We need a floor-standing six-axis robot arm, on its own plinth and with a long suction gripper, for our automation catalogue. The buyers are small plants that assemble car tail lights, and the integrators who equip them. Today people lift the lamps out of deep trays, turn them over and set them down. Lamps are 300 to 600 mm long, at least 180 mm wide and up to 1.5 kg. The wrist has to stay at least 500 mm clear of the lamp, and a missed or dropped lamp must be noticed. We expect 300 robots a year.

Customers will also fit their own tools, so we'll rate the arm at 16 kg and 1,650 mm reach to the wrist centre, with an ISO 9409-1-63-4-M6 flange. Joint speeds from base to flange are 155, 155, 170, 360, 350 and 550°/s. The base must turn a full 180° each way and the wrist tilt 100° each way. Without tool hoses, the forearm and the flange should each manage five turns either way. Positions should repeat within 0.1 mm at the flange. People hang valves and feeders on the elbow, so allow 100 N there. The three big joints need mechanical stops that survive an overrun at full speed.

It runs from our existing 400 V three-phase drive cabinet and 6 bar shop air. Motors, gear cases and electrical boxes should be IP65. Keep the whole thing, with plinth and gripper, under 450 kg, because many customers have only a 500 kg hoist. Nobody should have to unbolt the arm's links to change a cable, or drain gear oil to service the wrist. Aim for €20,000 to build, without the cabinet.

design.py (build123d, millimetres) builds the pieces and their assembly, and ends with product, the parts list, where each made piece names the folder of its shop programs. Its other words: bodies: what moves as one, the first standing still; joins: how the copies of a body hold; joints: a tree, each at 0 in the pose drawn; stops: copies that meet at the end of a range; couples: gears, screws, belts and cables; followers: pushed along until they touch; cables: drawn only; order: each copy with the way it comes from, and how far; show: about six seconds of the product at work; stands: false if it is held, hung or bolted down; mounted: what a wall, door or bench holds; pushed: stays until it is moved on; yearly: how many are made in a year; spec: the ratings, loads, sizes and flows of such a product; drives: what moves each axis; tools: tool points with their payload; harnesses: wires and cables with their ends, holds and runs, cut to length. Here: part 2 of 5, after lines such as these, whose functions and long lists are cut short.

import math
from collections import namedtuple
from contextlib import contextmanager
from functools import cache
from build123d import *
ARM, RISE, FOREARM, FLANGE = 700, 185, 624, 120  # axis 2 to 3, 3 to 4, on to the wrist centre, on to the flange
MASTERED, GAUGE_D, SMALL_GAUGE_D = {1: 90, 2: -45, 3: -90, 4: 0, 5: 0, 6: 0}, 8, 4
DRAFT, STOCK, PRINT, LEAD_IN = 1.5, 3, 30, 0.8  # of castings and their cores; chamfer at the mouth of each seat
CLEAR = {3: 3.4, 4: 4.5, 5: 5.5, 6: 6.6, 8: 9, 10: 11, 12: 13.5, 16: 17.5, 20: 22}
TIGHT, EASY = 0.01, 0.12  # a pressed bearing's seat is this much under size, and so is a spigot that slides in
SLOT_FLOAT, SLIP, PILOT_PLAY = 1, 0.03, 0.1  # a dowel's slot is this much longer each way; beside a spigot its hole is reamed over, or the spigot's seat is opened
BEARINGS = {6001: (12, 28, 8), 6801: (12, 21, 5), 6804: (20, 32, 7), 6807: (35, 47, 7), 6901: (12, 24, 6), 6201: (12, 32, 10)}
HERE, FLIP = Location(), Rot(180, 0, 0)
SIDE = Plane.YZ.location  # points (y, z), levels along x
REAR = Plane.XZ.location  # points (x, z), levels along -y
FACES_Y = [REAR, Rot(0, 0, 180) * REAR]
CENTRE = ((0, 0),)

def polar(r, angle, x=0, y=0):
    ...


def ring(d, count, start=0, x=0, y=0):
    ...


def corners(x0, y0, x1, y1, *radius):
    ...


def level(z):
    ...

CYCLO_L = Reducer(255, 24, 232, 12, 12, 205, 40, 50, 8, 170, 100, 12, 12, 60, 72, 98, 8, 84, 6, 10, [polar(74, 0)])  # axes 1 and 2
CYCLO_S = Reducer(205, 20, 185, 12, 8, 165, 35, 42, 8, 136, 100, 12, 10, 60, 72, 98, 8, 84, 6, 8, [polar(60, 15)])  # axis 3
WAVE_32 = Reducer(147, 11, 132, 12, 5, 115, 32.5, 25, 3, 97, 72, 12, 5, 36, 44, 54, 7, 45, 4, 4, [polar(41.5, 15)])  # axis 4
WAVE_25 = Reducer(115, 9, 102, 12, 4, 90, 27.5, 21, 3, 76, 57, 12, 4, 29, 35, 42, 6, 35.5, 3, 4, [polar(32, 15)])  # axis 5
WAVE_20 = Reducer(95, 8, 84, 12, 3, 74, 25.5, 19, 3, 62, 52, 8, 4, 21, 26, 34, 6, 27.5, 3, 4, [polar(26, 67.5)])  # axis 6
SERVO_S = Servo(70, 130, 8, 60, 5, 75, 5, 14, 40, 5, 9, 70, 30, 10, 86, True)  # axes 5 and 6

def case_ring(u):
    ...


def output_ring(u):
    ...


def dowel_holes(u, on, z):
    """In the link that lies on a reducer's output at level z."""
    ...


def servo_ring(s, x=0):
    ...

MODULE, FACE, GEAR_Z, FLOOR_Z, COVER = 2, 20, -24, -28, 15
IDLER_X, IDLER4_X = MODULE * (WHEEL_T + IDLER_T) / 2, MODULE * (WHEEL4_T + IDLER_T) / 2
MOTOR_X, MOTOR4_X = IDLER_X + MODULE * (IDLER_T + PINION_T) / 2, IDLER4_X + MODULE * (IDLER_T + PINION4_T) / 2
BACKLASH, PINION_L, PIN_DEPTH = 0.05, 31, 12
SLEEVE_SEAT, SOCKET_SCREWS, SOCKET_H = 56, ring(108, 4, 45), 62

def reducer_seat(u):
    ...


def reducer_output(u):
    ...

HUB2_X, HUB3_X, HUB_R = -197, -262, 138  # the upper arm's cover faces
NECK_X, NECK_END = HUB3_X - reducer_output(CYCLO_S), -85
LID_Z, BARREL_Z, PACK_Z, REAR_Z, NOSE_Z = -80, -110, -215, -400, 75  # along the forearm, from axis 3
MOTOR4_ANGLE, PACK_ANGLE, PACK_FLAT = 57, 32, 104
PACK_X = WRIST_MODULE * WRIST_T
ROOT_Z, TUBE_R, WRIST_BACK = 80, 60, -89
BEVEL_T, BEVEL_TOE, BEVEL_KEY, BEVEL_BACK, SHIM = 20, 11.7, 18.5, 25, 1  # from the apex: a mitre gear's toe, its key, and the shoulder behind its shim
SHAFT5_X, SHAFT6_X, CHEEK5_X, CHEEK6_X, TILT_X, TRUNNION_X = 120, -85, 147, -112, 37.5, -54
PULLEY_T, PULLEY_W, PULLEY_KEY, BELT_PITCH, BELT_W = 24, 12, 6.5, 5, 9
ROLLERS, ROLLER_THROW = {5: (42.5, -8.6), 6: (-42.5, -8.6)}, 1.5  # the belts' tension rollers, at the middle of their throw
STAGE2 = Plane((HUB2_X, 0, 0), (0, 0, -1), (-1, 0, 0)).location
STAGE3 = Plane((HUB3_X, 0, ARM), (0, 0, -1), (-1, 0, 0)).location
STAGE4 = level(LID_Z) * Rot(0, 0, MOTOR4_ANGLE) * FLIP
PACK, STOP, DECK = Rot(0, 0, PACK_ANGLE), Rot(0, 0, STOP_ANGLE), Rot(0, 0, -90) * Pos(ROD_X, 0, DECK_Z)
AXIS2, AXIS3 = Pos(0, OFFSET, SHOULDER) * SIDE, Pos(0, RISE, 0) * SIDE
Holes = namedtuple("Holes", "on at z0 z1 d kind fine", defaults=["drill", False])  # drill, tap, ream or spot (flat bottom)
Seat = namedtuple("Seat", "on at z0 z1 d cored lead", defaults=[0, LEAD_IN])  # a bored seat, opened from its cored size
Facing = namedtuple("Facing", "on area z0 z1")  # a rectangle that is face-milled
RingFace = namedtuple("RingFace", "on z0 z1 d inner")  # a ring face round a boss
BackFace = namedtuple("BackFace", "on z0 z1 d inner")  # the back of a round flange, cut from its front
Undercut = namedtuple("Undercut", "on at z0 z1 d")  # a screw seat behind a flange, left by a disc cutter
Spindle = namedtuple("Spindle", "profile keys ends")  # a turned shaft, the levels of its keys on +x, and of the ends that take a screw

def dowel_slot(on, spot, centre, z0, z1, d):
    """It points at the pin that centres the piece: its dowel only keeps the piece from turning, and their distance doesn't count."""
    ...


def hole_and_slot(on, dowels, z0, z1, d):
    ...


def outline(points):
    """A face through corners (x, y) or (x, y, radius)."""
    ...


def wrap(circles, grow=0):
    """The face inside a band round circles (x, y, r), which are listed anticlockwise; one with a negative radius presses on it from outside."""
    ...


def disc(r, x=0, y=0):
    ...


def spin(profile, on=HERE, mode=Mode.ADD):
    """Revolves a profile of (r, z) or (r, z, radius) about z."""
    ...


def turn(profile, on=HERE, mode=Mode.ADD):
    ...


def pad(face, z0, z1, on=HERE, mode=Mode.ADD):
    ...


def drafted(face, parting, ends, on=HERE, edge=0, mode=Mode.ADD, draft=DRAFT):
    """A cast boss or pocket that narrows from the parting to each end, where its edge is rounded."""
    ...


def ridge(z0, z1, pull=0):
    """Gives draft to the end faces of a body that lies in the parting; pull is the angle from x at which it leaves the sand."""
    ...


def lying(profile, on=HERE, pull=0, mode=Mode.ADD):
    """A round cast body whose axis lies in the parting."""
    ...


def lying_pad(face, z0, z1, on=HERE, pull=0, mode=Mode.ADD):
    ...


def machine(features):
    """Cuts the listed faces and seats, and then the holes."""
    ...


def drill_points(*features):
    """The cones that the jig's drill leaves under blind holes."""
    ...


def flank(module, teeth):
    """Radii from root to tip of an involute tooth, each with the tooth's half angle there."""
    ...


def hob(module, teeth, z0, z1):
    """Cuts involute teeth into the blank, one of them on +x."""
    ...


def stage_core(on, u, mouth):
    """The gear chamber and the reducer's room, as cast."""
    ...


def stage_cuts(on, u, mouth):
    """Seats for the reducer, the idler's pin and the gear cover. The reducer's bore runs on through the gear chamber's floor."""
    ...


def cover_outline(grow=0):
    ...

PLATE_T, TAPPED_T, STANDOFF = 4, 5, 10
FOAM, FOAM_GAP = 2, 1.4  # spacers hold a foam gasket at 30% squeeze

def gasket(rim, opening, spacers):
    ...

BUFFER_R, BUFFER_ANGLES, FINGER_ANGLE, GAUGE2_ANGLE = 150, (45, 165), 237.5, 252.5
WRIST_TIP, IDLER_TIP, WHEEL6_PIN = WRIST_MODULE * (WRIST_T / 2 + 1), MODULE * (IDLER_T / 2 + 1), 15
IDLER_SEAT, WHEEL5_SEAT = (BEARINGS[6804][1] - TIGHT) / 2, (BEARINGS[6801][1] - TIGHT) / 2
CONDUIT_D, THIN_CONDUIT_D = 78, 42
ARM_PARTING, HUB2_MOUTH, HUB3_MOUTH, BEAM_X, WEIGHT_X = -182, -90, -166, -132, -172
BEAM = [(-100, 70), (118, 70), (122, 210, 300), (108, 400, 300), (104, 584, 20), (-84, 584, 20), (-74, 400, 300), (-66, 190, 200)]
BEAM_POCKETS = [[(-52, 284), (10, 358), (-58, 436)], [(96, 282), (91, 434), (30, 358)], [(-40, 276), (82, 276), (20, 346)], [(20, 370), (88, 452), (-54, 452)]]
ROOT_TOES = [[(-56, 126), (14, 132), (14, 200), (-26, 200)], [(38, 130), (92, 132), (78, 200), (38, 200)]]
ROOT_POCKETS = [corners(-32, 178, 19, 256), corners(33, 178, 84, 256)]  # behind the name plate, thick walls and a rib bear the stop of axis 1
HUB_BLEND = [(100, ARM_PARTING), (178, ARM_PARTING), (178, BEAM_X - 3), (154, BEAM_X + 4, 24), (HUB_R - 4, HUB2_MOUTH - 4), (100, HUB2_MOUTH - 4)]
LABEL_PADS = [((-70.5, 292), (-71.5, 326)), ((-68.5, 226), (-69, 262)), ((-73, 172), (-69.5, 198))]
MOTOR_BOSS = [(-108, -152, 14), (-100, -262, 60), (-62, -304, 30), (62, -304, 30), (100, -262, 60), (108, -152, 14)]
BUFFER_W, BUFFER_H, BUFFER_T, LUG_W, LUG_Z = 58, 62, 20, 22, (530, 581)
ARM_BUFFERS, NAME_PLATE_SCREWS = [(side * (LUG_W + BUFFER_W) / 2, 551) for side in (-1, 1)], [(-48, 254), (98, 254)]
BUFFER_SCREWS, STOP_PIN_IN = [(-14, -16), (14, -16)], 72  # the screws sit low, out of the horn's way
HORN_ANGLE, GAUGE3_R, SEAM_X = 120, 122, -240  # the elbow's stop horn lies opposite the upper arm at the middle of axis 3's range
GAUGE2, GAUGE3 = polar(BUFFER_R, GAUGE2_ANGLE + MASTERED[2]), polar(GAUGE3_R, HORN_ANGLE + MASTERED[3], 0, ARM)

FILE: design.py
WEIGHT_BOLTS, GUARD_SCREWS, WEIGHT_TOP = corners(-34, -432, 34, -388), [(-310, 0), (-240, 0)], -340
UPPER_ARM_CUTS = [
    Facing(STAGE2, (-125, -125, 305, 125), STOCK, 0), Facing(STAGE3, (-125, -125, 325, 125), STOCK, 0),
    Facing(SIDE, (-170, -145, 145, 145), HUB2_MOUTH + STOCK, HUB2_MOUTH), RingFace(STAGE3, HUB3_X - HUB3_MOUTH - STOCK, HUB3_X - HUB3_MOUTH, 229, 180),
    *stage_cuts(STAGE2, CYCLO_L, HUB2_X - HUB2_MOUTH), *stage_cuts(STAGE3, CYCLO_S, HUB3_X - HUB3_MOUTH),
    Holes(SIDE, [polar(BUFFER_R, a) for a in BUFFER_ANGLES], HUB2_MOUTH, HUB2_MOUTH - STOP_PIN_IN, 20, "ream"),
    Holes(SIDE, [GAUGE2], HUB2_MOUTH, HUB2_MOUTH - 30, GAUGE_D, "ream"), Holes(SIDE, [GAUGE2], ARM_PARTING - 5, HUB2_MOUTH - 30, CLEAR[10], "spot"),
    Holes(SIDE, [GAUGE3], HUB3_MOUTH, HUB3_MOUTH - 9, 14, "spot"), Holes(SIDE, [GAUGE3], HUB3_MOUTH - 9, HUB3_MOUTH - 22, GAUGE_D, "ream"),
    Facing(SIDE, (-100, 164, 135, LUG_Z[0] - 2), BEAM_X + 2, BEAM_X), Holes(SIDE, NAME_PLATE_SCREWS, BEAM_X, BEAM_X - 10, 4, "tap"),
    *[Facing(SIDE, (y0, 500, y1, 595), BEAM_X + BUFFER_T + 1, BEAM_X) for y0, y1 in ((-100, -LUG_W / 2), (LUG_W / 2, 135))],  # the buffers' seats, with the lug's flanks
    Holes(SIDE, [(y + v, z + w) for y, z in ARM_BUFFERS for v, w in BUFFER_SCREWS], BEAM_X, BEAM_X - 13, 8, "tap"),
    Facing(SIDE, (-95, -470, 95, WEIGHT_TOP + 8), ARM_PARTING - 4, WEIGHT_X), Holes(SIDE, WEIGHT_BOLTS, WEIGHT_X, WEIGHT_X + 18, 12, "tap")]


@cache
def upper_arm_body():
    with BuildPart() as blend:
        spin(HUB_BLEND, SIDE)
        drafted(outline([(*p, 12)[:3] for p in BEAM]), ARM_PARTING, [HUB2_MOUTH], SIDE, mode=Mode.INTERSECT, draft=2)
    with BuildPart() as arm:
        spin([(0, HUB2_X - STOCK), (96, HUB2_X - STOCK), (HUB_R - 0.3, ARM_PARTING - 8, 6), (HUB_R, ARM_PARTING), (HUB_R - 2.5, HUB2_MOUTH + STOCK), (0, HUB2_MOUTH + STOCK)], SIDE)
        spin([(0, HUB3_X - STOCK), (100, HUB3_X - STOCK), (HUB_R - 4, HUB3_X + 10, 12), (HUB_R - 3.5, SEAM_X), (HUB_R - 1.5, SEAM_X), (HUB_R, ARM_PARTING), (HUB_R - 0.2, ARM_PARTING + 4, 3), (112, HUB3_MOUTH), (110, HUB3_MOUTH + STOCK), (0, HUB3_MOUTH + STOCK)], level(ARM) * SIDE)
        drafted(outline([(*p, 12)[:3] for p in BEAM]), ARM_PARTING, [HUB2_X + 2, BEAM_X + 2], SIDE, 6)
        add(blend.part)
        drafted(outline(corners(-LUG_W / 2 - STOCK, LUG_Z[0], LUG_W / 2 + STOCK, LUG_Z[1], 6)), BEAM_X - 6, [BEAM_X + BUFFER_T], SIDE, 4)  # stop lug of axis 3
        for ends in LABEL_PADS:
            drafted(wrap([(y + 1.5, z, 5) for y, z in ends]), ARM_PARTING, [HUB2_X + 8, BEAM_X - 5], SIDE, 2)
        drafted(outline(MOTOR_BOSS), ARM_PARTING, [HUB2_X + 3, -104], SIDE, 8)  # the tail swells round motor 2
        drafted(wrap([(*polar(r, a, 0, ARM), size) for r, a, size in ((112, 80, 10), (132, 110, 20), (112, 140, 10))]), ARM_PARTING, [ARM_PARTING - 10, HUB3_MOUTH - 2], SIDE, 4)  # crest of the elbow's hub
        for on, case, inner in ((STAGE2, cover_outline(4), -102), (STAGE3, wrap([(0, 0, 92), (262, -42, 50), (262, 42, 50)]), ARM_PARTING + 8)):  # gear cases
            face = on.position.X
            drafted(case, face - ARM_PARTING, [STOCK, face - inner], on, 3)
        drafted(outline(corners(-78, -392, 78, -250, 12)), ARM_PARTING, [ARM_PARTING - 4, -122], SIDE, 3)  # steps down to the counterweight
        drafted(outline(corners(-72, -450, 72, -300, 12)), ARM_PARTING, [ARM_PARTING - 4, -144], SIDE, 3)
        for a in BUFFER_ANGLES:
            drafted(wrap([(*polar(BUFFER_R, a), 22), (*polar(105, a), 44)]), ARM_PARTING, [ARM_PARTING - 5, HUB2_MOUTH + STOCK], SIDE, 3)
        drafted(wrap([(*GAUGE2, 13), (*polar(125, GAUGE2_ANGLE + MASTERED[2]), 17)]), ARM_PARTING, [ARM_PARTING - 5, HUB2_MOUTH + STOCK], SIDE, 3)  # ear for the gauge pin
        for a in (-34, -18, 198, 214):  # ribs across the rim of the elbow's hub
            drafted(wrap([(*polar(r, a, 0, ARM), 5) for r in (HUB_R - 4, HUB_R)]), ARM_PARTING, [SEAM_X + 3, ARM_PARTING + 3], SIDE, 2)
        for pocket in BEAM_POCKETS:
            drafted(outline([(*p, 9) for p in pocket]), HUB2_MOUTH - 10, [ARM_PARTING + 1], SIDE, 4, Mode.SUBTRACT)
        for a in range(-30, 211, 40):  # between the ribs of the elbow's hub
            drafted(wrap([(*polar(120, a + side, 0, ARM), 11) for side in (-11, 11)]), HUB3_X - STOCK, [-196], SIDE, 4, Mode.SUBTRACT)
        for y0, y1 in ((-74, -5), (5, 74)):  # pockets in the tail
            drafted(outline(corners(y0, -256, y1, -146, 22)), -100, [-160], SIDE, 5, Mode.SUBTRACT)
        drafted(outline(corners(-62, -366, 62, -292, 12)), -100, [-162], SIDE, 5, Mode.SUBTRACT)
    return arm.part


@cache
def upper_arm_cores():
    with BuildPart() as pocket:
        drafted(outline(corners(-66, 464, 80, 516, 10)), BEAM_X, [-220, BEAM_X + PRINT], SIDE, 4)
        drafted(outline(corners(-70, 500, 82, 576, 10)), ARM_PARTING + 2, [-208, BEAM_X - 22], SIDE, 4)
        drafted(outline(corners(-78, 402, 78, 510, 36)), -208, [-222, -196], SIDE, 4)
    with BuildPart() as root:  # the pockets behind the name plate reach into the beam's root, along its neutral plane
        for mouth, toe in zip(ROOT_POCKETS, ROOT_TOES):
            drafted(outline([(*p, 9) for p in mouth]), BEAM_X + 10, [ARM_PARTING + 1], SIDE, 4)
            drafted(outline([(*p, 9) for p in toe]), -164, [-175, -153], SIDE, 6)
        drafted(outline(corners(-36, 174, 88, 260, 12)), BEAM_X + 1.8, [BEAM_X + PRINT], SIDE)
    return [stage_core(STAGE2, CYCLO_L, HUB2_X - HUB2_MOUTH), stage_core(STAGE3, CYCLO_S, HUB3_X - HUB3_MOUTH), pocket.part, root.part]


@cache
def make_upper_arm():
    with BuildPart() as casting:
        add(upper_arm_body())
        add(upper_arm_cores(), mode=Mode.SUBTRACT)
        machine(UPPER_ARM_CUTS)
    return casting.part


WEIGHT = [(-54, WEIGHT_TOP + 4.5, 10), (-74, -410, 16), (-68, -525, 10), (68, -525, 10), (74, -410, 16), (54, WEIGHT_TOP + 4.5, 10)]
WEIGHT_END = -340
COUNTERWEIGHT_CUTS = [Facing(SIDE, (-80, -530, 80, -330), WEIGHT_X + STOCK, WEIGHT_X), Holes(SIDE, WEIGHT_BOLTS, WEIGHT_X - 26, WEIGHT_X - 20, 20, "spot"),
                      Holes(SIDE, WEIGHT_BOLTS, WEIGHT_X, WEIGHT_X - 20, CLEAR[12]),
                      Facing(HERE, (WEIGHT_END - 5, -72, WEIGHT_X + 5, 72), WEIGHT_TOP + 7, WEIGHT_TOP), Holes(HERE, GUARD_SCREWS, WEIGHT_TOP, WEIGHT_TOP - 15, 6, "tap")]


@cache
def counterweight_body():
    with BuildPart() as weight:
        drafted(outline(WEIGHT), WEIGHT_X + STOCK, [WEIGHT_END], SIDE, 4, draft=1.1)
        drafted(outline(corners(-52, -466, 52, -369, 18)), WEIGHT_END, [WEIGHT_X - 22], SIDE, 3, Mode.SUBTRACT)  # room for its bolts
    return weight.part


@cache
def make_counterweight():
    with BuildPart() as weight:
        add(counterweight_body())
        machine(COUNTERWEIGHT_CUTS)
    return weight.part


GUARD_X, GUARD_FLAT, GUARD_LEG, GUARD_ANGLE, GUARD_R = (-336, -212), (-52, 30), 82, 40, 4


@cache
def make_motor_guard():
    y, r, big = GUARD_FLAT[0], GUARD_R, GUARD_R + PLATE_T
    with BuildPart() as guard:
        with BuildSketch(Plane.YZ.offset(GUARD_X[0])):
            with BuildLine():
                bends = [CenterArc((y, big), radius, -90, -GUARD_ANGLE) for radius in (r, big)]
                leg = Vector(polar(GUARD_LEG, 180 - GUARD_ANGLE))
                Polyline(bends[0] @ 1, bends[0] @ 1 + leg, bends[1] @ 1 + leg, bends[1] @ 1)
                Polyline((y, PLATE_T), (GUARD_FLAT[1], PLATE_T), (GUARD_FLAT[1], 0), (y, 0))
            make_face()
        extrude(amount=GUARD_X[1] - GUARD_X[0], dir=(1, 0, 0))
        machine([Holes(HERE, GUARD_SCREWS, PLATE_T, 0, CLEAR[6])])
    return guard.part


@cache
def make_name_plate():
    with BuildPart() as plate:
        pad(outline(corners(-62, 165, 112, 267, 5)), 0, 1.5)
        with Locations(*NAME_PLATE_SCREWS):
            Hole(CLEAR[4] / 2)
    return plate.part


ELBOW_BUFFER_CUTS = [Holes(HERE, BUFFER_SCREWS, BUFFER_T, 8, 15.5, "spot"), Holes(HERE, BUFFER_SCREWS, 8, 0, 11.7)]


@cache
def make_elbow_buffer():
    with BuildPart() as block:
        pad(outline(corners(-BUFFER_W / 2, -BUFFER_H / 2, BUFFER_W / 2, BUFFER_H / 2, 6)), 0, BUFFER_T)
        fillet(block.edges().group_by(Axis.Z)[-1], 3)
        machine(ELBOW_BUFFER_CUTS)
    return block.part


# ---------------------------------------------------------------- conduits
ELBOW_R, ELBOW_ANGLE, CONDUIT_RIB = 52, 42, 13
ELBOW_X = HUB3_X - COVER - SOCKET_H
NECK_BEND, GLAND_H, GROMMET_L = 56, 42, 12
FORK_AT = 5  # eighths of the thick conduit; from there on the harness is free to twist with axis 3
THICK_PATH = Edge.make_bezier((HUB2_X - COVER - SOCKET_H, 0, 0), (-360, 0, 0), (-425, -65, 95), (-315, -90, 165),
                              *[(ELBOW_X - ELBOW_R, *polar(ELBOW_R + 22 + ahead, -90 - ELBOW_ANGLE, 0, ARM)) for ahead in (205, 0)])
THICK_RIBS = round(THICK_PATH.length / CONDUIT_RIB)
THIN_PATH = Edge.make_bezier(*[(NECK_END + 24 + NECK_BEND, RISE + NECK_BEND + 16 + ahead, 0) for ahead in (0, 170)], (-200, 245, -360), (75, 430, -615), (-195, 190, -500),
                             (0, 0, -575), (0, 0, REAR_Z - GLAND_H))


def conduit(path, d, groove, wall, count):
    """A corrugated tube along the path, with a grooved cuff beyond each end."""
    cuff = [(3.5, 0), (5, 2), (9, 2), (10.5, 0), (14, 0)]
    stations = [*[(path @ 0 - (path % 0) * s, path % 0, d / 2 - deep) for s, deep in cuff[::-1]],
                *[(path @ (k / count), path % (k / count), d / 2 - groove * (k % 2)) for k in range(count + 1)],
                *[(path @ 1 + (path % 1) * s, path % 1, d / 2 - deep) for s, deep in cuff]]
    across, outer, inner = (path % 0).cross(path % 1), [], []
    for spot, way, r in stations:
        across = (across - way * across.dot(way)).normalized()
        outer.append(Wire.make_circle(r, Plane(spot, across, way)))
        inner.append(Wire.make_circle(d / 2 - wall, Plane(spot, across, way)))
    inner = [inner[0], *inner[len(cuff):-len(cuff):2], inner[-1]]
    skin = [Face.make_surface_from_curves(a.edge(), b.edge()) for rings in (outer, inner) for a, b in zip(rings, rings[1:])]
    with BuildPart() as tube:
        add(Solid(Shell([*skin, Face(outer[0], [inner[0]]), Face(outer[-1], [inner[-1]])])).fix())
    return tube.part


@cache
def make_thick_conduit():
    return conduit(THICK_PATH, CONDUIT_D, 3.5, 5.5, 2 * THICK_RIBS)


@cache
def make_thin_conduit():
    return conduit(THIN_PATH, THIN_CONDUIT_D, 0.6, 3.5, 2 * round(THIN_PATH.length / CONDUIT_RIB / 1.5))


def barbed(r, mouth):
    """A fitting's bore from its mouth down, with the barb that catches in a cuff's groove."""
    return [(r, mouth, 1), (r, mouth - 5), (r - 0.8, mouth - 7.5), (r - 0.8, mouth - 9.6), (r, mouth - 9.6), (r, mouth - 14)]


def bent_tube(r, bore, bend, z):
    """A quarter bend that starts upward at level z and ends toward +x."""
    add(Solid.revolve(level(z) * Face(Wire.make_circle(r), [Wire.make_circle(bore)]), 90, Axis((bend, 0, z), (0, 1, 0))))
    return Pos(bend, 0, z + bend) * Rot(0, 90, 0)


@cache
def make_conduit_elbow():
    r = CONDUIT_D / 2
    with BuildPart() as elbow:
        turn([(34, -14), (r + 0.1, -14, 1), (r + 0.1, -8.5), (r - 2, -8.5), (r - 2, -5.5), (r + 0.1, -5.5), (r + 0.1, 0), (r + 3, 0), (r + 3, 1), (34, 1)])
        mouth = bent_tube(r + 3, 34, ELBOW_R - 1, 1)
        turn([(34, 0), (r + 7, 0, 2), (r + 7, 23, 2), *barbed(r, 23), (34, 9)], mouth)
    return elbow.part


CABLE_ELBOW_SCREWS = [(-30, -17), (17, 31)]


@cache
def make_cable_elbow():
    r = THIN_CONDUIT_D / 2
    with BuildPart() as elbow:
        pad(wrap([(0, 0, 30), (*CABLE_ELBOW_SCREWS[1], 5.5), (0, 0, 30), (*CABLE_ELBOW_SCREWS[0], 5.5)]), 0, 6)
        turn([(0, -5), (28.3, -5, 1), (28.3, 0), (26, 0), (26, 24), (0, 24)])
        Hole(22.5)
        mouth = bent_tube(26, 22.5, NECK_BEND, 24)
        turn([(18, 0), (27, 0), (27, 16, 1), *barbed(r, 16), (18, 2)], mouth)
        machine([Holes(HERE, CABLE_ELBOW_SCREWS, 6, 0, CLEAR[4]), Holes(Pos(0, 0, 30) * Rot(-28, 0, 0), CENTRE, 90, 10, 28)])  # outlet toward motor 4
        fillet(elbow.edges().filter_by(GeomType.BSPLINE).sort_by(Axis.Y)[-1], 1)  # its cables run over this rim
    return elbow.part


@cache
def make_conduit_gland():
    r = THIN_CONDUIT_D / 2
    with BuildPart() as gland:
        turn([(15, -8), (18, -8, 0.8), (18, 0), (26, 0), (26, GLAND_H - 12), (r + 3, GLAND_H), *barbed(r, GLAND_H), (15, GLAND_H - 14)])
        pad(Face(Wire.make_polygon(ring(62, 6)), [Wire.make_circle(15)]), 0, 12)
    return gland.part


# ---------------------------------------------------------------- elbow
LOBE = [(0, 0, 106), (62, 75, 86), (102, 152, 66), (40, 202, 50), (0, 203, 50)]
LOBE_ROOM = [(0, 0, 44), (*polar(IDLER4_X, MOTOR4_ANGLE), 68), (*polar(MOTOR4_X, MOTOR4_ANGLE), 48), (14, 200, 34), (-20, 135, 24)]
LID_SCREWS = [*[polar(72, a) for a in (150, 210, 270, 330)], (133, 48), (157, 165), (100, 214), (20, 243), (-38, 205), (-58, 125)]
LID_DOWEL, FILLER = (-48, 170), (-12, 138)
BARREL_SCREWS = [polar(101.5, a) for a in (0, 55, 125, 180, 235, 305)]
MOTOR4_Z, BOX_X, BOX_PAD, LOAD_Y, BOSS_Z = -42, 98, corners(-22, 19, 22, 52), 104, -160
HORN, GAUGE4 = [polar(135, HORN_ANGLE - wider) for wider in (0, 30)], [(0, 30)]  # wider on the folding flank, to reach the lug before the wrist meets the shoulder
NECK_ANGLE, NECK_STUD = 15, (0, 66)
NECK_BOLTS = [p for p in ring(CYCLO_S.out_pcd, CYCLO_S.out_n, NECK_ANGLE) if p[1] > -30]
SEAT4 = reducer_seat(WAVE_32)

ELBOW_HOUSING_CUTS = [
    Facing(HERE, (-115, -115, 175, 260), LID_Z - 7, LID_Z), Holes(HERE, LID_SCREWS, LID_Z, LID_Z + 14, 6, "tap"), Holes(HERE, [LID_DOWEL], LID_Z, LID_Z + 10, 6, "ream"),
    Holes(STAGE4, [(IDLER4_X, 0)], FLOOR_Z + 4, FLOOR_Z, 28, "spot"), Holes(STAGE4, [(IDLER4_X, 0)], FLOOR_Z, FLOOR_Z - PIN_DEPTH - 1, 20, "ream"),
    Seat(STAGE4, CENTRE, LID_Z - NOSE_Z - 1, SEAT4, 166, 105, 0), Seat(STAGE4, CENTRE, SEAT4, FLOOR_Z + 4, WAVE_32.body, 80), Holes(STAGE4, case_ring(WAVE_32), SEAT4, SEAT4 + 11, 5, "tap"),
    Seat(STAGE4, [(MOTOR4_X, 0)], MOTOR4_Z - 6, MOTOR4_Z, 100, 0, 0), Seat(STAGE4, [(MOTOR4_X, 0)], MOTOR4_Z, FLOOR_Z + 4, SERVO_S.spigot),
    Holes(STAGE4, servo_ring(SERVO_S, MOTOR4_X), MOTOR4_Z, MOTOR4_Z + 10, 5, "tap"),
    Facing(AXIS3, (-80, -80, 80, 80), NECK_X - 5 - STOCK, NECK_X - 5), Seat(AXIS3, CENTRE, NECK_X - 5, NECK_X, CYCLO_S.out_d + PILOT_PLAY, 44), Seat(AXIS3, CENTRE, NECK_X, NECK_END + 3, 57, 48),
    Holes(AXIS3, NECK_BOLTS, NECK_END + 3, NECK_END - 6, 22, "spot"), Holes(AXIS3, NECK_BOLTS, NECK_X, NECK_END - 6, CLEAR[10]), Holes(AXIS3, CABLE_ELBOW_SCREWS, NECK_END, NECK_END - 12, 4, "tap"),
    Holes(AXIS3, [NECK_STUD], NECK_END, NECK_END - 8, 5, "tap"), dowel_holes(CYCLO_S, AXIS3 * Rot(0, 0, NECK_ANGLE - 90), NECK_X),
    Holes(AXIS3, [polar(GAUGE3_R, HORN_ANGLE)], BEAM_X + 4, NECK_END, GAUGE_D, "ream"),
    Facing(SIDE, (-55, -18, 55, 74), BOX_X + 8, BOX_X), Holes(SIDE, BOX_PAD, BOX_X, BOX_X - 13, 6, "tap"),
    Facing(REAR, (-55, -85, 55, 74), LOAD_Y + 4, LOAD_Y), Holes(REAR, GAUGE4, LOAD_Y, 82, GAUGE_D, "ream"),
    Holes(REAR, corners(-30, -10, 30, 45), LOAD_Y, LOAD_Y - 14, 8, "tap")]  # for the extra load


@cache
def elbow_housing_body():
    with BuildPart() as housing:
        lying_pad(wrap(LOBE), LID_Z - 6, LID_Z - MOTOR4_Z + 5)
        lying([(0, LID_Z), (105, LID_Z), (105, -25, 60), (96, 20, 60), (92, NOSE_Z, 5), (0, NOSE_Z)])
        drafted(disc(78), 0, [NECK_X - 5 - STOCK], AXIS3, draft=1.1)
        drafted(outline(corners(10, -72, RISE, 68, 20)), 0, [-106, 20], SIDE, 10)  # web between barrel and neck
        drafted(wrap([(*HORN[0], 18), (-40, 50, 26), (*HORN[1], 18)]), 0, [BEAM_X + 4], AXIS3, 4)
        drafted(wrap([(*p, 14) for p in BOX_PAD]), 0, [BOX_X + STOCK], SIDE)
        drafted(outline(corners(-LOAD_Y - STOCK, -24, -70, 59, 8)), 0, [-44, 44], SIDE, 4)
    return housing.part


@cache
def elbow_housing_cores():
    """The bore with the gear chamber, and the room beside the neck."""
    with BuildPart() as bore:
        lying_pad(wrap(LOBE_ROOM), LID_Z - 40, LID_Z - 1)
        pad(wrap(LOBE_ROOM), LID_Z - 10, LID_Z - FLOOR_Z - 1)
        lying([(0, LID_Z), (40, LID_Z), (42, -56), (54.5, -54), (54.5, LID_Z - SEAT4 + STOCK), (80, LID_Z - SEAT4 + STOCK), (80, NOSE_Z + 35), (0, NOSE_Z + 35)])
    with BuildPart() as neck:
        pad(outline([(121, -34), (280, -34), (280, 160), (85, 160), (85, 77), (121, 77)]), NECK_END, 30, SIDE)
        add(elbow_housing_body(), mode=Mode.INTERSECT)
        drafted(disc(26), NECK_END + 10, [NECK_X - 35], AXIS3, draft=1.1)
    return bore.part, neck.part


@cache
def make_elbow_housing():
    with BuildPart() as housing:
        add(elbow_housing_body())
        for core in elbow_housing_cores():
            add(core, mode=Mode.SUBTRACT)
        machine(ELBOW_HOUSING_CUTS)
    return housing.part


LID_EYE, LID_EYE_Z, LID_RIBS = (46, 228), LID_Z - 30, [((54, 88), (46, 222)), ((-22, 156), (-22, 215))]
GEAR_LID_CUTS = [
    Facing(HERE, (-115, -115, 175, 260), LID_Z + STOCK, LID_Z), dowel_slot(HERE, LID_DOWEL, polar(IDLER4_X, MOTOR4_ANGLE), LID_Z, LID_Z - COVER, 6), Holes(STAGE4, [(IDLER4_X, 0)], 0, 9, 20, "ream"),
    Facing(HERE, (-25, -25, 25, 25), BOSS_Z - STOCK, BOSS_Z), RingFace(HERE, BARREL_Z - STOCK, BARREL_Z, 220, 150), RingFace(HERE, BARREL_Z, BARREL_Z + 4, 186, 150),
    Seat(HERE, CENTRE, BOSS_Z, BOSS_Z + 7, 32 - TIGHT), Holes(HERE, CENTRE, BOSS_Z + 7, LID_Z, 25), Holes(PACK, BARREL_SCREWS, BARREL_Z, BARREL_Z + 11, 5, "tap"),
    Holes(HERE, LID_SCREWS, LID_Z - COVER - 1, LID_Z - 9, 11, "spot"), Holes(HERE, LID_SCREWS, LID_Z, LID_Z - 9, CLEAR[6]),
    Holes(HERE, [FILLER], LID_Z - 24, LID_Z - 20, 50, "spot"), Holes(HERE, [FILLER], LID_Z - 20, LID_Z, 24, "tap", fine=True),
    Holes(HERE, [LID_EYE], LID_EYE_Z - STOCK, LID_EYE_Z, 38, "spot"), Holes(HERE, [LID_EYE], LID_EYE_Z, LID_EYE_Z + 22, 12, "tap")]


@cache
def gear_lid_body():
    face = LID_Z + STOCK
    with BuildPart() as lid:
        drafted(wrap(LOBE), face, [LID_Z - COVER], edge=5)
        spin([(0, face), (108, face), (107, BARREL_Z - STOCK), (84, BARREL_Z - STOCK), (82, LID_Z - COVER + 1), (25, LID_Z - COVER + 1), (22, BOSS_Z - STOCK), (0, BOSS_Z - STOCK)])
        drafted(disc(25, *FILLER), face, [LID_Z - 23])
        drafted(disc(19, *LID_EYE), face, [LID_EYE_Z - STOCK])  # for a lifting eye DIN 580 M12, which steadies the arm: collar 30
        for rib in LID_RIBS:
            drafted(wrap([(*spot, 6) for spot in rib]), face, [LID_Z - 19.5], edge=3, draft=3)
    return lid.part


@cache
def make_gear_lid():
    with BuildPart() as lid:
        add(gear_lid_body())
        machine(GEAR_LID_CUTS)
    return lid.part


STAY_LOW, STAY_HIGH, BARREL_PLUG = [(-14, -198), (14, -198)], [(-40, -325), (40, -325)], [(-12, -145)]
MOTOR_BARREL_CUTS = [
    Facing(HERE, (-112, -112, 112, 112), PACK_Z - STOCK, PACK_Z), Facing(HERE, (-112, -112, 112, 112), BARREL_Z + 3 + STOCK, BARREL_Z + 3), RingFace(HERE, BARREL_Z + 3, BARREL_Z, 226, 186 - EASY),
    Seat(HERE, [(-PACK_X, 0), (PACK_X, 0)], PACK_Z, PACK_Z + 9, SERVO_S.spigot), Holes(HERE, servo_ring(SERVO_S, PACK_X) + servo_ring(SERVO_S, -PACK_X), PACK_Z, PACK_Z + 10, 5, "tap"),
    Holes(HERE, BARREL_SCREWS, BARREL_Z - 16, BARREL_Z - 7, 10, "spot"), Holes(HERE, BARREL_SCREWS, BARREL_Z, BARREL_Z - 7, CLEAR[5]),
    *[f for on in FACES_Y for f in (Facing(on, (-36, PACK_Z - 5, 36, BARREL_Z + 5), PACK_FLAT + 5, PACK_FLAT), Holes(on, STAY_LOW, PACK_FLAT, PACK_FLAT - 10, 5, "tap"),
                                       Holes(on, BARREL_PLUG, PACK_FLAT, PACK_FLAT - 18, 10, "tap"))]]


@cache
def motor_barrel_body():
    face, top = BARREL_Z + 3 + STOCK, PACK_Z - STOCK
    with BuildPart() as barrel:
        spin([(0, face), (108, face), (107.5, BARREL_Z - 8, 2), (96.2, BARREL_Z - 8, 3), (94, top, 5), (0, top)])
        drafted(outline(corners(-27, -PACK_FLAT - 4, 27, PACK_FLAT + 4, 6)), face, [top], draft=1.1)
    return barrel.part


@cache
def motor_barrel_core():
    with BuildPart() as core:
        spin([(0, BARREL_Z + PRINT), (87.5, BARREL_Z + PRINT), (89.5, BARREL_Z + 3 + STOCK), (87.5, PACK_Z + 8, 2), (0, PACK_Z + 8)])
    return core.part


@cache
def make_motor_barrel():
    with BuildPart() as casting:
        add(motor_barrel_body())
        add(motor_barrel_core(), mode=Mode.SUBTRACT)
        machine(MOTOR_BARREL_CUTS)
    return casting.part


REAR_R, REAR_MOUTH = 126, -305
REAR_COVER_CUTS = [Facing(HERE, (-132, -112, 132, 112), REAR_MOUTH + STOCK, REAR_MOUTH), Holes(HERE, CENTRE, REAR_Z, REAR_Z + 8, 36, "tap", fine=True),
                   *[f for on in FACES_Y for f in (Facing(on, (-80, REAR_Z - 5, 80, REAR_MOUTH + 5), PACK_FLAT + 5, PACK_FLAT), Holes(on, STAY_HIGH, PACK_FLAT, PACK_FLAT - 11, 5, "tap"))]]


def rear_outline(r, flat):
    with BuildSketch() as shape:
        Circle(r)
        Rectangle(3 * r, 2 * flat, mode=Mode.INTERSECT)
        fillet([v for v in shape.vertices() if abs(v.Y) > 1], 12)
    return shape.face()


@cache
def rear_cover_body():
    with BuildPart() as cover:
        drafted(rear_outline(REAR_R, PACK_FLAT + 3), REAR_MOUTH + STOCK, [REAR_Z], edge=5, draft=1.1)
    return cover.part


@cache
def rear_cover_core():
    with BuildPart() as core:
        drafted(rear_outline(REAR_R - 4.5, PACK_FLAT - 7), REAR_MOUTH + STOCK, [REAR_Z + 7, REAR_MOUTH + PRINT], edge=4, draft=1.1)
    return core.part


@cache
def make_rear_cover():
    with BuildPart() as casting:
        add(rear_cover_body())
        add(rear_cover_core(), mode=Mode.SUBTRACT)
        machine(REAR_COVER_CUTS)
    return casting.part


@cache
def make_cover_stay():
    with BuildPart() as plate:
        pad(outline([(-66, REAR_Z + 5, 5), (66, REAR_Z + 5, 5), (66, -265, 10), (24, -215, 10), (24, -188, 5), (-24, -188, 5), (-24, -215, 10), (-66, -265, 10)]), 0, PLATE_T)
        with Locations(*STAY_LOW, *STAY_HIGH):
            Hole(CLEAR[5] / 2)
    return plate.part


BOX, BOX_H, BOX_GRIP = (-135, 2, 48, 150), 52, 45 - TAPPED_T - FOAM_GAP
BOX_ROOM = corners(BOX[0] + 6, BOX[1] + 6, BOX[2] - 6, BOX[3] - 6, 28)
BOX_SCREWS = corners(BOX[0] + 10, BOX[1] + 10, BOX[2] - 10, BOX[3] - 10)
VALVE_AT, VALVE_SCREWS = (-48, 80), [(-15, 6), (15, 6)]
BOX_SOCKET, BOX_INLET, BOX_OUTLET, BOX_SWITCH = (112, 34), (112, 12), (-95, 12), (-70, 32)
BOX_PLATE_CUTS = [Holes(HERE, BOX_SCREWS, TAPPED_T, 0, 5, "tap"), Holes(Pos(*VALVE_AT), VALVE_SCREWS, TAPPED_T, 0, 4, "tap")]
JUNCTION_BOX_CUTS = [Facing(HERE, (BOX[0] - 5, BOX[1] - 5, BOX[2] + 5, BOX[3] + 5), -STOCK, 0), Holes(HERE, BOX_SCREWS, BOX_H, BOX_GRIP, 10, "spot"), Holes(HERE, BOX_SCREWS, 0, BOX_GRIP, CLEAR[5]),
                     *[f for on, spot, wall, m in ((SIDE, BOX_SOCKET, BOX[2], 16), (SIDE, BOX_INLET, BOX[2], 10), (REAR, BOX_OUTLET, -BOX[1], 10), (REAR, BOX_SWITCH, -BOX[1], 10))
                       for f in (Holes(on, [spot], wall, wall - 2, m + 8, "spot"), Holes(on, [spot], wall - 2, wall - 8, m, "tap", fine=m > 12))]]


@cache
def make_box_plate():
    with BuildPart() as plate:
        pad(outline(corners(*BOX, 8)), 0, TAPPED_T)
        with Locations(*BOX_PAD):
            Hole(CLEAR[6] / 2)
        machine(BOX_PLATE_CUTS)
    return plate.part


@cache
def make_box_gasket():
    return gasket(corners(*BOX, 8), BOX_ROOM, BOX_SCREWS)


@cache
def junction_box_body():
    with BuildPart() as box:
        drafted(outline(corners(*BOX, 8)), -STOCK, [BOX_H], edge=3)
    return box.part


@cache
def junction_box_core():
    with BuildPart() as core:
        drafted(outline(BOX_ROOM), -STOCK, [BOX_H - 5, -PRINT], edge=4)
    return core.part


@cache
def make_junction_box():
    with BuildPart() as casting:
        add(junction_box_body())
        add(junction_box_core(), mode=Mode.SUBTRACT)
        machine(JUNCTION_BOX_CUTS)
    return casting.part


# ---------------------------------------------------------------- forearm
HUB_Z, END_Z, ROOT_SCREWS = LID_Z - reducer_output(WAVE_32), FOREARM + WRIST_BACK, ring(144, 8, 22.5)
FOREARM_HUB = [(14, HUB_Z), (WAVE_32.out_d / 2, HUB_Z), (WAVE_32.out_d / 2, HUB_Z - 2, 0.5), (55, HUB_Z - 2, 1), (55, ROOT_Z - 24), (80, ROOT_Z - 14), (80, ROOT_Z, 0.5), (56 - EASY / 2, ROOT_Z), (56 - EASY / 2, ROOT_Z + 4, 0.8),
               (45, ROOT_Z + 4, 1), (45, HUB_Z + 10), (IDLER_SEAT, HUB_Z + 10, 0.5), (IDLER_SEAT, HUB_Z + 3), (14, HUB_Z + 3)]  # its floor holds the wrist shafts' middle bearing
ROOT_DOWEL = [(72, 0)]
FOREARM_HUB_CUTS = [Holes(HERE, output_ring(WAVE_32), HUB_Z + 10, HUB_Z, CLEAR[5]), Holes(HERE, ROOT_SCREWS, ROOT_Z, ROOT_Z - 20, 6, "tap"), Holes(HERE, ROOT_DOWEL, ROOT_Z, ROOT_Z - 9, 6, "ream"),
                    Holes(HERE, WAVE_32.pins, HUB_Z, HUB_Z + 10, WAVE_32.pin, "ream"), Holes(REAR, GAUGE4, 55, 50, GAUGE_D, "ream")]
BELT_CASE = [(SHAFT6_X, 0, 32), (SHAFT5_X, 0, 32)]
WRIST_SCREWS, WRIST_DOWELS = [(x, y) for x in (-94, -76, 78, 122) for y in (-38.5, 38.5)], [(100, 38), (100, -36)]
BELT_HATCH, BELT_HATCH_RIM, BELT_HATCH_SCREWS = REAR * Pos(0, END_Z - 32, 66), corners(-55, -28, 55, 28, 6), corners(-49, -21, 49, 21)  # the belts are checked and set through it
FOREARM_CUTS = [
    Facing(HERE, (-85, -85, 85, 85), ROOT_Z - 5, ROOT_Z), Seat(HERE, CENTRE, ROOT_Z, ROOT_Z + 5, 112, 100), BackFace(HERE, ROOT_Z + 12, ROOT_Z + 18, 170, 130), Holes(HERE, ROOT_SCREWS, ROOT_Z, ROOT_Z + 12, CLEAR[6]),
    Facing(HERE, (-122, -56, 157, 56), END_Z + 4, END_Z), Holes(HERE, WRIST_SCREWS, END_Z, END_Z - 10, CLEAR[5]), *hole_and_slot(HERE, WRIST_DOWELS, END_Z, END_Z - 9, 6),
    Undercut(HERE, [(x, math.copysign(53.5, y)) for x, y in WRIST_SCREWS], END_Z - 10, END_Z - 16, 40), Holes(HERE, ROOT_DOWEL, ROOT_Z, ROOT_Z + 12, 6, "ream"),
    Seat(HERE, CENTRE, END_Z, END_Z - 11, 66, 46, 0),  # room for the centre cartridge
    Facing(BELT_HATCH, (-60, -32, 60, 32), STOCK, 0), Holes(BELT_HATCH, BELT_HATCH_SCREWS, 0, -11, 4, "tap")]
FLARE = [(-92, 0.2), (-80, 0.4), (-66, 0.7), (-54, 0.94), (-48, 1)]  # from the forearm's end: level, and share of the belt case's length


def flare(wall):
    add(Solid.make_loft([level(END_Z + z - 4 + wall / 2) * wrap([(x * share, y, r) for x, y, r in BELT_CASE], -min(wall, 5)).outer_wire() for z, share in FLARE]))


@cache
def make_forearm_hub():
    with BuildPart() as hub:
        turn(FOREARM_HUB)
        machine(FOREARM_HUB_CUTS)
        drill_points(*FOREARM_HUB_CUTS[2::2])
    return hub.part


@cache
def forearm_body():
    with BuildPart() as arm:
        spin([(0, ROOT_Z), (64, ROOT_Z), (64, ROOT_Z + 22, 30), (TUBE_R, ROOT_Z + 60, 60), (TUBE_R, END_Z - 62, 5), (TUBE_R + 5, END_Z - 56, 3), (TUBE_R + 5, END_Z - 42, 4), (52, END_Z - 26, 12), (50, END_Z), (0, END_Z)])
        flare(0)
        pad(wrap(BELT_CASE), END_Z + FLARE[-1][0] - 4, END_Z)
        lying_pad(disc(80), ROOT_Z - 4, ROOT_Z + 16, pull=90)
        lying_pad(outline(corners(SHAFT6_X - 33, -46, SHAFT5_X + 33, 46, 24)), END_Z - 13, END_Z + STOCK, pull=90)
        drafted(outline(corners(-56.5, -29.5, 56.5, 29.5, 7.5)), -40, [STOCK], BELT_HATCH)
    return arm.part


@cache
def forearm_core():
    with BuildPart() as core:
        spin([(0, ROOT_Z - 50), (TUBE_R - 6, ROOT_Z - 50), (TUBE_R - 6, END_Z - 50, 20), (44, END_Z - 28, 20), (26, END_Z - 12), (0, END_Z - 12)])
        flare(8)
        pad(wrap(BELT_CASE, -5), END_Z + FLARE[-1][0], END_Z + 50)
        ridge(ROOT_Z - 45, END_Z + 45, 90)
        drafted(outline(corners(-45, -19, 45, 19, 12)), -50, [STOCK + 20], BELT_HATCH)
    return core.part


@cache
def make_forearm():
    with BuildPart() as arm:
        add(forearm_body())
        add(forearm_core(), mode=Mode.SUBTRACT)
        machine(FOREARM_CUTS)
    return arm.part


@cache
def make_belt_cover():
    with BuildPart() as cover:
        pad(outline(BELT_HATCH_RIM), 0, 3)
        with Locations(*BELT_HATCH_SCREWS):
            Hole(CLEAR[4] / 2)
    return cover.part


# The two long shafts, along z from the wrist centre
# They run in the lid and the forearm's hub and end in splined sockets, into which the wrist plugs. They whirl at 11,000 rpm, and turn at up to 4,670.
SHAFT_D, OUTER_D, OUTER_WALL, TAIL_WALL = 12, 20, 2, 3
WHEEL5_Z, WHEEL6_Z = BOSS_Z - 22, BOSS_Z - 25
SPLINE_MODULE, SPLINE_T, SPLINE_L, SPLINE_PLAY, SPLINE_FLOAT = 0.8, {5: 34, 6: 19}, 17, 0.04, 2
SPLINE_Z = {5: WRIST_BACK - 54, 6: WRIST_BACK - 54 - SPLINE_L}  # the front end of each male spline
# Each shaft is located by its wheel alone, which a spring draws onto its bearing; the spring takes up 1.5 either way of all the lengths between.
SPRING_H, COUPLING_GRIP, SOCKET_GRIP, SEAL12, NEEDLE_D, NEEDLE_L = 6, 20, 18, (12, 19, 5), 16, 14
GRIP_R, GRIP6_R, NEEDLE_SEAT = (OUTER_D - 0.05) / 2, (SHAFT_D - 0.03) / 2, (NEEDLE_D - TIGHT) / 2
# The coupling is pressed on both tubes of shaft 5, and holds the inner shaft's lip seal and needle bearing.
COUPLING_Z, NEEDLE_Z = HUB_Z + 10 + SPRING_H - FOREARM, COUPLING_GRIP + SEAL12[2]
COUPLING_L = NEEDLE_Z + NEEDLE_L + 1.5 + COUPLING_GRIP
SHAFT_COUPLING = [(GRIP_R, 0, 0.4), (14, 0, 0.5), (14, COUPLING_L, 0.5), (GRIP_R, COUPLING_L, 0.4), (GRIP_R, COUPLING_L - COUPLING_GRIP), (7, COUPLING_L - COUPLING_GRIP), (7, NEEDLE_Z + NEEDLE_L),
                  (NEEDLE_SEAT, NEEDLE_Z + NEEDLE_L), (NEEDLE_SEAT, NEEDLE_Z, 0.3), (SEAL12[1] / 2, NEEDLE_Z), (SEAL12[1] / 2, COUPLING_GRIP), (GRIP_R, COUPLING_GRIP - 0.5)]
SOCKET6_END = SPLINE_Z[6] - SPLINE_L - 6 - SOCKET_GRIP
PILOT_Z = SOCKET6_END - SPRING_H - BEARINGS[6801][2]  # the bearing that keeps the inner shaft centred while the wrist is off
INNER_SHAFT = (WHEEL6_Z - 20 - FOREARM, SOCKET6_END + SOCKET_GRIP + 2)
OUTER_TAIL, OUTER_SHAFT = (WHEEL5_Z + 6 - FOREARM, COUPLING_Z + COUPLING_GRIP), (COUPLING_Z + COUPLING_L - COUPLING_GRIP, PILOT_Z - 2)
END_CHAMFER, TAIL_CONE = (0.5, 0.5), (1.2, 3.3)  # deep and long; the cone leads into a lip seal, DIN 3760
INNER_CONE = (0.45, 1.25)  # as deep as the grinder cuts; a tapered bullet goes ahead of it through its seal, on the bench


def spline_radius(n, modules):
    return SPLINE_MODULE * (SPLINE_T[n] / 2 + modules)


def spline_way(n):
    """The corners of the broach for a socket."""
    root, side = flank(SPLINE_MODULE, SPLINE_T[n])
    side = [(r, h + math.degrees(SPLINE_PLAY / r)) for r, h in [(root - 0.2, side[0][1]), *side[1:4], (side[4][0] + 0.2, 0.7 * side[4][1])]]
    return [polar(r, 360 * k / SPLINE_T[n] - sign * h) for k in range(SPLINE_T[n]) for sign in (1, -1) for r, h in side[::sign]]


def socket_mouth(n, r):
    return [(r, SPLINE_Z[n] - SPLINE_FLOAT, 0.5), (spline_radius(n, -1), SPLINE_Z[n] - SPLINE_FLOAT, 1.8)]


SOCKETS = {5: [(GRIP_R, OUTER_SHAFT[1] - COUPLING_GRIP, 0.4), (14.5, OUTER_SHAFT[1] - COUPLING_GRIP, 0.5), (14.5, SPLINE_Z[6] - 10), (17, SPLINE_Z[6] - 5), *socket_mouth(5, 17),
               (spline_radius(5, -1), PILOT_Z + 5), (WHEEL5_SEAT, PILOT_Z + 5, 0.3), (WHEEL5_SEAT, PILOT_Z), (9.25, PILOT_Z), (9.25, OUTER_SHAFT[1]), (GRIP_R, OUTER_SHAFT[1])],
           6: [(GRIP6_R, SOCKET6_END, 0.3), (11, SOCKET6_END, 0.5), *socket_mouth(6, 11), (spline_radius(6, -1), SOCKET6_END + SOCKET_GRIP), (GRIP6_R, SOCKET6_END + SOCKET_GRIP)]}
BROACHED = {n: (z - SPLINE_FLOAT - SPLINE_L, z - SPLINE_FLOAT) for n, z in SPLINE_Z.items()}


def dog_point_holes(z, angles, wall):
    return [Holes(Rot(0, 0, a) * SIDE, [(0, z)], OUTER_D / 2, OUTER_D / 2 - wall - 0.5, 2.5) for a in angles]


OUTER_TAIL_CUTS = dog_point_holes(WHEEL5_Z + 16 - FOREARM, (0, 90), TAIL_WALL)
INNER_SHAFT_CUTS = [Holes(REAR, [(0, WHEEL6_Z - WHEEL6_PIN - FOREARM)], SHAFT_D / 2, -SHAFT_D / 2, 3)]  # drilled only, for a spring pin


def chamfered_bar(z0, z1, d, wall, cuts=(), ends=(END_CHAMFER, END_CHAMFER)):
    r, (rear, front) = d / 2, ends
    with BuildPart() as bar:
        turn([(r - wall, z0), (r - rear[0], z0), (r, z0 + rear[1]), (r, z1 - front[1]), (r - front[0], z1), (r - wall, z1)])
        machine(cuts)
    return bar.part


@cache
def make_inner_shaft():
    return chamfered_bar(*INNER_SHAFT, SHAFT_D, SHAFT_D / 2, INNER_SHAFT_CUTS, (END_CHAMFER, INNER_CONE))


@cache
def make_shaft_coupling():
    with BuildPart() as coupling:
        turn(SHAFT_COUPLING)
    return coupling.part


@cache
def make_outer_shaft():
    return chamfered_bar(*OUTER_SHAFT, OUTER_D, OUTER_WALL)


@cache
def make_outer_shaft_tail():
    return chamfered_bar(*OUTER_TAIL, OUTER_D, TAIL_WALL, OUTER_TAIL_CUTS, (TAIL_CONE, END_CHAMFER))


def spline_socket(n):
    with BuildPart() as socket:
        turn(SOCKETS[n])
        pad(outline(spline_way(n)), *BROACHED[n], mode=Mode.SUBTRACT)
    return socket.part


@cache
def make_spline_socket_5():
    return spline_socket(5)


@cache
def make_spline_socket_6():
    return spline_socket(6)


# The wrist's short shafts
# Hubs are keyed (DIN 6885), and an end screw clamps them with shims and inner rings to a shoulder. A wave washer behind one outer ring takes up the rest.
KEY_W, KEY_L, KEY_DEPTH, SHAFT_TIP, WASHER_T, WAVE_H, SEAL16 = 4, 10, 2.5, 12.5, 2.5, 1.4, (16, 24, 7)
FLANGE_T, SEAT_R, SHOULDER_R, TRACK_R = 5, SHAFT_D / 2, 7, SEAL16[0] / 2
PULLEY_Z = {6: WRIST_BACK - 23, 5: WRIST_BACK - 36}  # their rear faces
NOSE_RACE, SIDE_BACK, TRUNNION_BACK = -BEVEL_BACK - BEARINGS[6901][2], WRIST_BACK - FLANGE_T, TRUNNION_X - FLANGE_T
CENTRE_NOSE, CENTRE_BACK = WRIST_BACK + 17, PULLEY_Z[6] + PULLEY_W + SHIM
MITRE_END = [(SHOULDER_R, NOSE_RACE), (SEAT_R, NOSE_RACE), (SEAT_R, -SHAFT_TIP, 0.5), (0, -SHAFT_TIP)]


def side_shaft(n):
    """The seal runs on its middle, which has a cone at each end."""
    end, race = PULLEY_Z[n] + 0.5, SIDE_BACK + BEARINGS[6001][2]
    profile = [(0, end), (SEAT_R, end, 0.5), (SEAT_R, race), (SHOULDER_R, race), (TRACK_R, race + 3), (TRACK_R, NOSE_RACE - 3), *MITRE_END]
    return Spindle(profile, [PULLEY_Z[n] + PULLEY_KEY, -BEVEL_KEY], [end, -SHAFT_TIP])


CROSS_TIP, CROSS_RACE, SPLINE_END = SHAFT6_X + SHAFT_TIP, TRUNNION_BACK + BEARINGS[6901][2], SPLINE_Z[6] - SPLINE_L
CROSS_SHAFT = Spindle([(0, CROSS_TIP), (SEAT_R, CROSS_TIP, 0.5), (SEAT_R, CROSS_RACE), (SHOULDER_R, CROSS_RACE), *MITRE_END], [SHAFT6_X + BEVEL_KEY, -BEVEL_KEY], [CROSS_TIP, -SHAFT_TIP])
CENTRE_SHAFT = Spindle([(0, SPLINE_END), (spline_radius(6, 0.9), SPLINE_END, 1), (spline_radius(6, 0.9), SPLINE_Z[6], 1), (SEAT_R, SPLINE_Z[6]), (SEAT_R, CENTRE_NOSE - 1, 0.5), (0, CENTRE_NOSE - 1)],
                       [PULLEY_Z[6] + PULLEY_W - PULLEY_KEY], [CENTRE_NOSE - 1])
HUB_SEAT, HUB_FLOOR, HUB_NOSE = BEARINGS[6801][1] / 2, SPLINE_Z[6] + BEARINGS[6801][2] + WAVE_H, PULLEY_Z[5] + 1
SPLINE_HUB = [(HUB_SEAT, SPLINE_Z[6], 0.3), (spline_radius(5, 0.9), SPLINE_Z[6], 1), (spline_radius(5, 0.9), SPLINE_Z[5] - 0.5, 0.5), (OUTER_D / 2, SPLINE_Z[5] - 0.5), (OUTER_D / 2, HUB_NOSE, 0.5),
              (OUTER_D / 2 - OUTER_WALL, HUB_NOSE), (OUTER_D / 2 - OUTER_WALL, HUB_FLOOR), (HUB_SEAT, HUB_FLOOR)]
SPLINE_HUB_CUTS = dog_point_holes(PULLEY_Z[5] - PULLEY_W, (0, -90), OUTER_WALL)


def end_threads(s):
    middle = sum(p[1] for p in s.profile) / len(s.profile)
    return [Holes(HERE, CENTRE, z, z + math.copysign(10, middle - z), 4, "tap") for z in s.ends]


def key_outline():
    return wrap([(0, side * (KEY_L - KEY_W) / 2, KEY_W / 2) for side in (-1, 1)])


def keyway(z0, z1):
    pad(outline(corners(0, -KEY_W / 2, SEAT_R + 1.8, KEY_W / 2)), z0, z1, mode=Mode.SUBTRACT)


def spindle(s, cuts=()):
    with BuildPart() as shaft:
        turn(s.profile)
        for z in s.keys:
            pad(key_outline(), SEAT_R - KEY_DEPTH, SEAT_R + 1, level(z) * SIDE, Mode.SUBTRACT)
        machine([*end_threads(s), *cuts])
    return shaft.part


@cache
def make_side_shaft_5():
    return spindle(side_shaft(5))


@cache
def make_side_shaft_6():
    return spindle(side_shaft(6))


@cache
def make_cross_shaft():
    return spindle(CROSS_SHAFT)


@cache
def make_centre_shaft():
    with BuildPart() as shaft:
        add(spindle(CENTRE_SHAFT))
        hob(SPLINE_MODULE, SPLINE_T[6], SPLINE_END, SPLINE_Z[6])
    return shaft.part


@cache
def make_spline_hub():
    with BuildPart() as hub:
        turn(SPLINE_HUB)
        hob(SPLINE_MODULE, SPLINE_T[5], SPLINE_Z[6], SPLINE_Z[5])
        machine(SPLINE_HUB_CUTS)
    return hub.part


# A ball bearing on this eccentric runs on each belt's back. Turned with a tommy bar and locked by its bolt, it takes up 4 mm of belt
ROLLER_W, ECCENTRIC_L, ROLLER_SEAT = BEARINGS[6201][2], 16, (BEARINGS[6201][0] + TIGHT) / 2
BELT_ECCENTRIC = [(0, 0), (ROLLER_SEAT, 0, 0.3), (ROLLER_SEAT, ROLLER_W), (9, ROLLER_W), (9, ECCENTRIC_L, 0.5), (0, ECCENTRIC_L)]
BELT_ECCENTRIC_CUTS = [Holes(HERE, [(ROLLER_THROW, 0)], ECCENTRIC_L, 0, 6.2), *[Holes(Rot(0, 0, a) * SIDE, [(0, ECCENTRIC_L - 3)], 9, 5.5, 3) for a in (90, 180, 270)]]
ROLLER_BOLTS = [(x + ROLLER_THROW, y) for x, y in ROLLERS.values()]


@cache
def make_belt_eccentric():
    with BuildPart() as eccentric:
        turn(BELT_ECCENTRIC)
        machine(BELT_ECCENTRIC_CUTS)
        drill_points(*BELT_ECCENTRIC_CUTS[1:])
    return eccentric.part


# ---------------------------------------------------------------- wrist
SEAT5, SEAT6 = TILT_X + WAVE_25.out_z - WAVE_25.thick, FLANGE - 16 - WAVE_20.out_z
CHEEK_R, CHEEK_SCREWS, CARTRIDGE_D, CARTRIDGE_SCREWS, CENTRE_SCREWS = 88, ring(160, 6, 0), 35, ring(43, 3, 60), ring(54, 3, 90)
OVAL, OVAL_SCREWS = [(0, 0, 50), (0, -38, 50)], [*[polar(43.5, a) for a in (0, 60, 120, 180)], *[polar(43.5, a, 0, -38) for a in (215, 325)]]
TILT_BOLTS, TILT_SEAT, FORK_X, ACCESS_D = output_ring(WAVE_25), TILT_X - 10.5, TILT_X + 5, 8.5
GAUGE5 = (0, 43)
# Each gear room of the wrist is filled at one plug and vented or drained at the opposite one
WRIST_PORTS = [Holes(on, [(side * x, z)], y, y - wall, 10, "tap") for on, side in zip(FACES_Y, (1, -1)) for x, z, y, wall in ((95, 0, 75, 8), (-80, -19, 50, 15))]
TILT_PORTS = [Holes(on, [(0, 44)], 34, 20, 10, "tap") for on in FACES_Y]
SIDE_SHAFTS = [Pos(SHAFT5_X, 0), Pos(SHAFT6_X, 0) * Rot(0, 0, 180)]

WRIST_BODY_CUTS = [
    Facing(HERE, (-120, -55, 155, 55), WRIST_BACK - 4, WRIST_BACK), Holes(HERE, WRIST_SCREWS, WRIST_BACK, WRIST_BACK + 12, 5, "tap"), Holes(HERE, WRIST_DOWELS, WRIST_BACK, WRIST_BACK + 10, 6, "ream"),
    *[f for on in SIDE_SHAFTS for f in (Seat(on, CENTRE, WRIST_BACK, WRIST_BACK + 26, CARTRIDGE_D), Holes(on, CARTRIDGE_SCREWS, WRIST_BACK, WRIST_BACK + 9, 4, "tap"))],
    Seat(HERE, CENTRE, WRIST_BACK, CENTRE_NOSE + 0.5, CARTRIDGE_D), Holes(HERE, CENTRE, CENTRE_NOSE + 0.5, CENTRE_NOSE + 7.5, 17, "spot"), Holes(HERE, CENTRE_SCREWS, WRIST_BACK, WRIST_BACK + 9, 4, "tap"),
    Holes(HERE, ROLLER_BOLTS, WRIST_BACK, WRIST_BACK + 16, 6, "tap"),
    Facing(SIDE, (-93, -93, 93, 93), CHEEK5_X + 4, CHEEK5_X), Holes(SIDE, CHEEK_SCREWS, CHEEK5_X, CHEEK5_X - 9, 4, "tap"),
    Seat(SIDE, CENTRE, SEAT5 + 6, SEAT5, 118, 80, 0), Seat(SIDE, CENTRE, SEAT5, TILT_X + 2, WAVE_25.body, 80, 0.5), Holes(SIDE, case_ring(WAVE_25), SEAT5, TILT_X + 2, 4, "tap"),
    Facing(SIDE, (-55, -95, 55, 55), CHEEK6_X - 4, CHEEK6_X), Holes(SIDE, OVAL_SCREWS, CHEEK6_X, CHEEK6_X + 9, 4, "tap"),
    Seat(SIDE, CENTRE, TRUNNION_X - 4, TRUNNION_X, 54, 28, 0), Seat(SIDE, CENTRE, TRUNNION_X, -TILT_X - 2, CARTRIDGE_D, 28, 0.5),
    Holes(SIDE, CARTRIDGE_SCREWS, TRUNNION_X, -TILT_X - 2, 4, "tap"), Holes(SIDE * Rot(0, 0, 45), TILT_BOLTS, TRUNNION_X - 4, -TILT_X - 2, ACCESS_D, "spot"),  # ways in for screws and driver, with the wrist tilted by 45
    Holes(SIDE, [GAUGE5], CHEEK6_X, -FORK_X, GAUGE_D, "ream"), *WRIST_PORTS]


@cache
def wrist_body_shape():
    back, gap = WRIST_BACK - STOCK, FORK_X
    with BuildPart() as wrist:
        lying([(0, gap), (62, gap), (65, 48), (75, 58, 10), (75, CHEEK5_X - 26, 12), (CHEEK_R, CHEEK5_X - 12, 4), (CHEEK_R, CHEEK5_X + 4), (0, CHEEK5_X + 4)], SIDE)
        lying_pad(wrap(OVAL), CHEEK6_X - STOCK, -gap, SIDE)
        bridge = [(0, back), (46, back + 1, 2), (46, -84), (0, -56, 8), (-46, -84), (-46, back + 1, 2)]
        lying_pad(outline(bridge), -60, 70, SIDE)
        for x0, x1 in ((CHEEK6_X - 2, -gap - 8), (gap + 16, CHEEK5_X + 2)):
            lying_pad(outline([(0, back), (46, back + 1, 2), (46, -40), (-46, -40), (-46, back + 1, 2)]), x0, x1, SIDE)
    return wrist.part


@cache
def wrist_body_core():
    with BuildPart() as core:
        lying([(0, -70), (15, -70), (15, -30), (42, 30), (42, SEAT5 + 2.5), (59, SEAT5 + 2.5), (68, 63, 6), (68, CHEEK5_X + 40), (0, CHEEK5_X + 40)], SIDE)
        lying_pad(wrap(OVAL, -13.5), CHEEK6_X - 35, TRUNNION_X - 2, SIDE)
    return core.part


@cache
def make_wrist_body():
    with BuildPart() as wrist:
        add(wrist_body_shape())
        add(wrist_body_core(), mode=Mode.SUBTRACT)
        machine(WRIST_BODY_CUTS)
    return wrist.part


# The black cap goes into its cover from the inside. Its flange is caught between cover and wrist body, against the warm gear room's pressure
ROUND_COVER_T, WRIST_CAP_D, CAP_RECESS_R, CAP_RECESS, WRIST_CAP_RING = 13, 128, 71.5, 3, 8
WRIST_CAP_R = WRIST_CAP_D / 2 - 0.25  # acetal grows more than its bore; the O-ring centres it
ROUND_COVER = [(WRIST_CAP_D / 2, CAP_RECESS + 2), (WRIST_CAP_D / 2 + 0.7, CAP_RECESS), (CAP_RECESS_R, CAP_RECESS), (CAP_RECESS_R, 0), (CHEEK_R, 0, 0.5), (CHEEK_R, 7), (CHEEK_R - 3, 10),
               (WRIST_CAP_D / 2 + 3, ROUND_COVER_T), (WRIST_CAP_D / 2, ROUND_COVER_T, 0.3)]
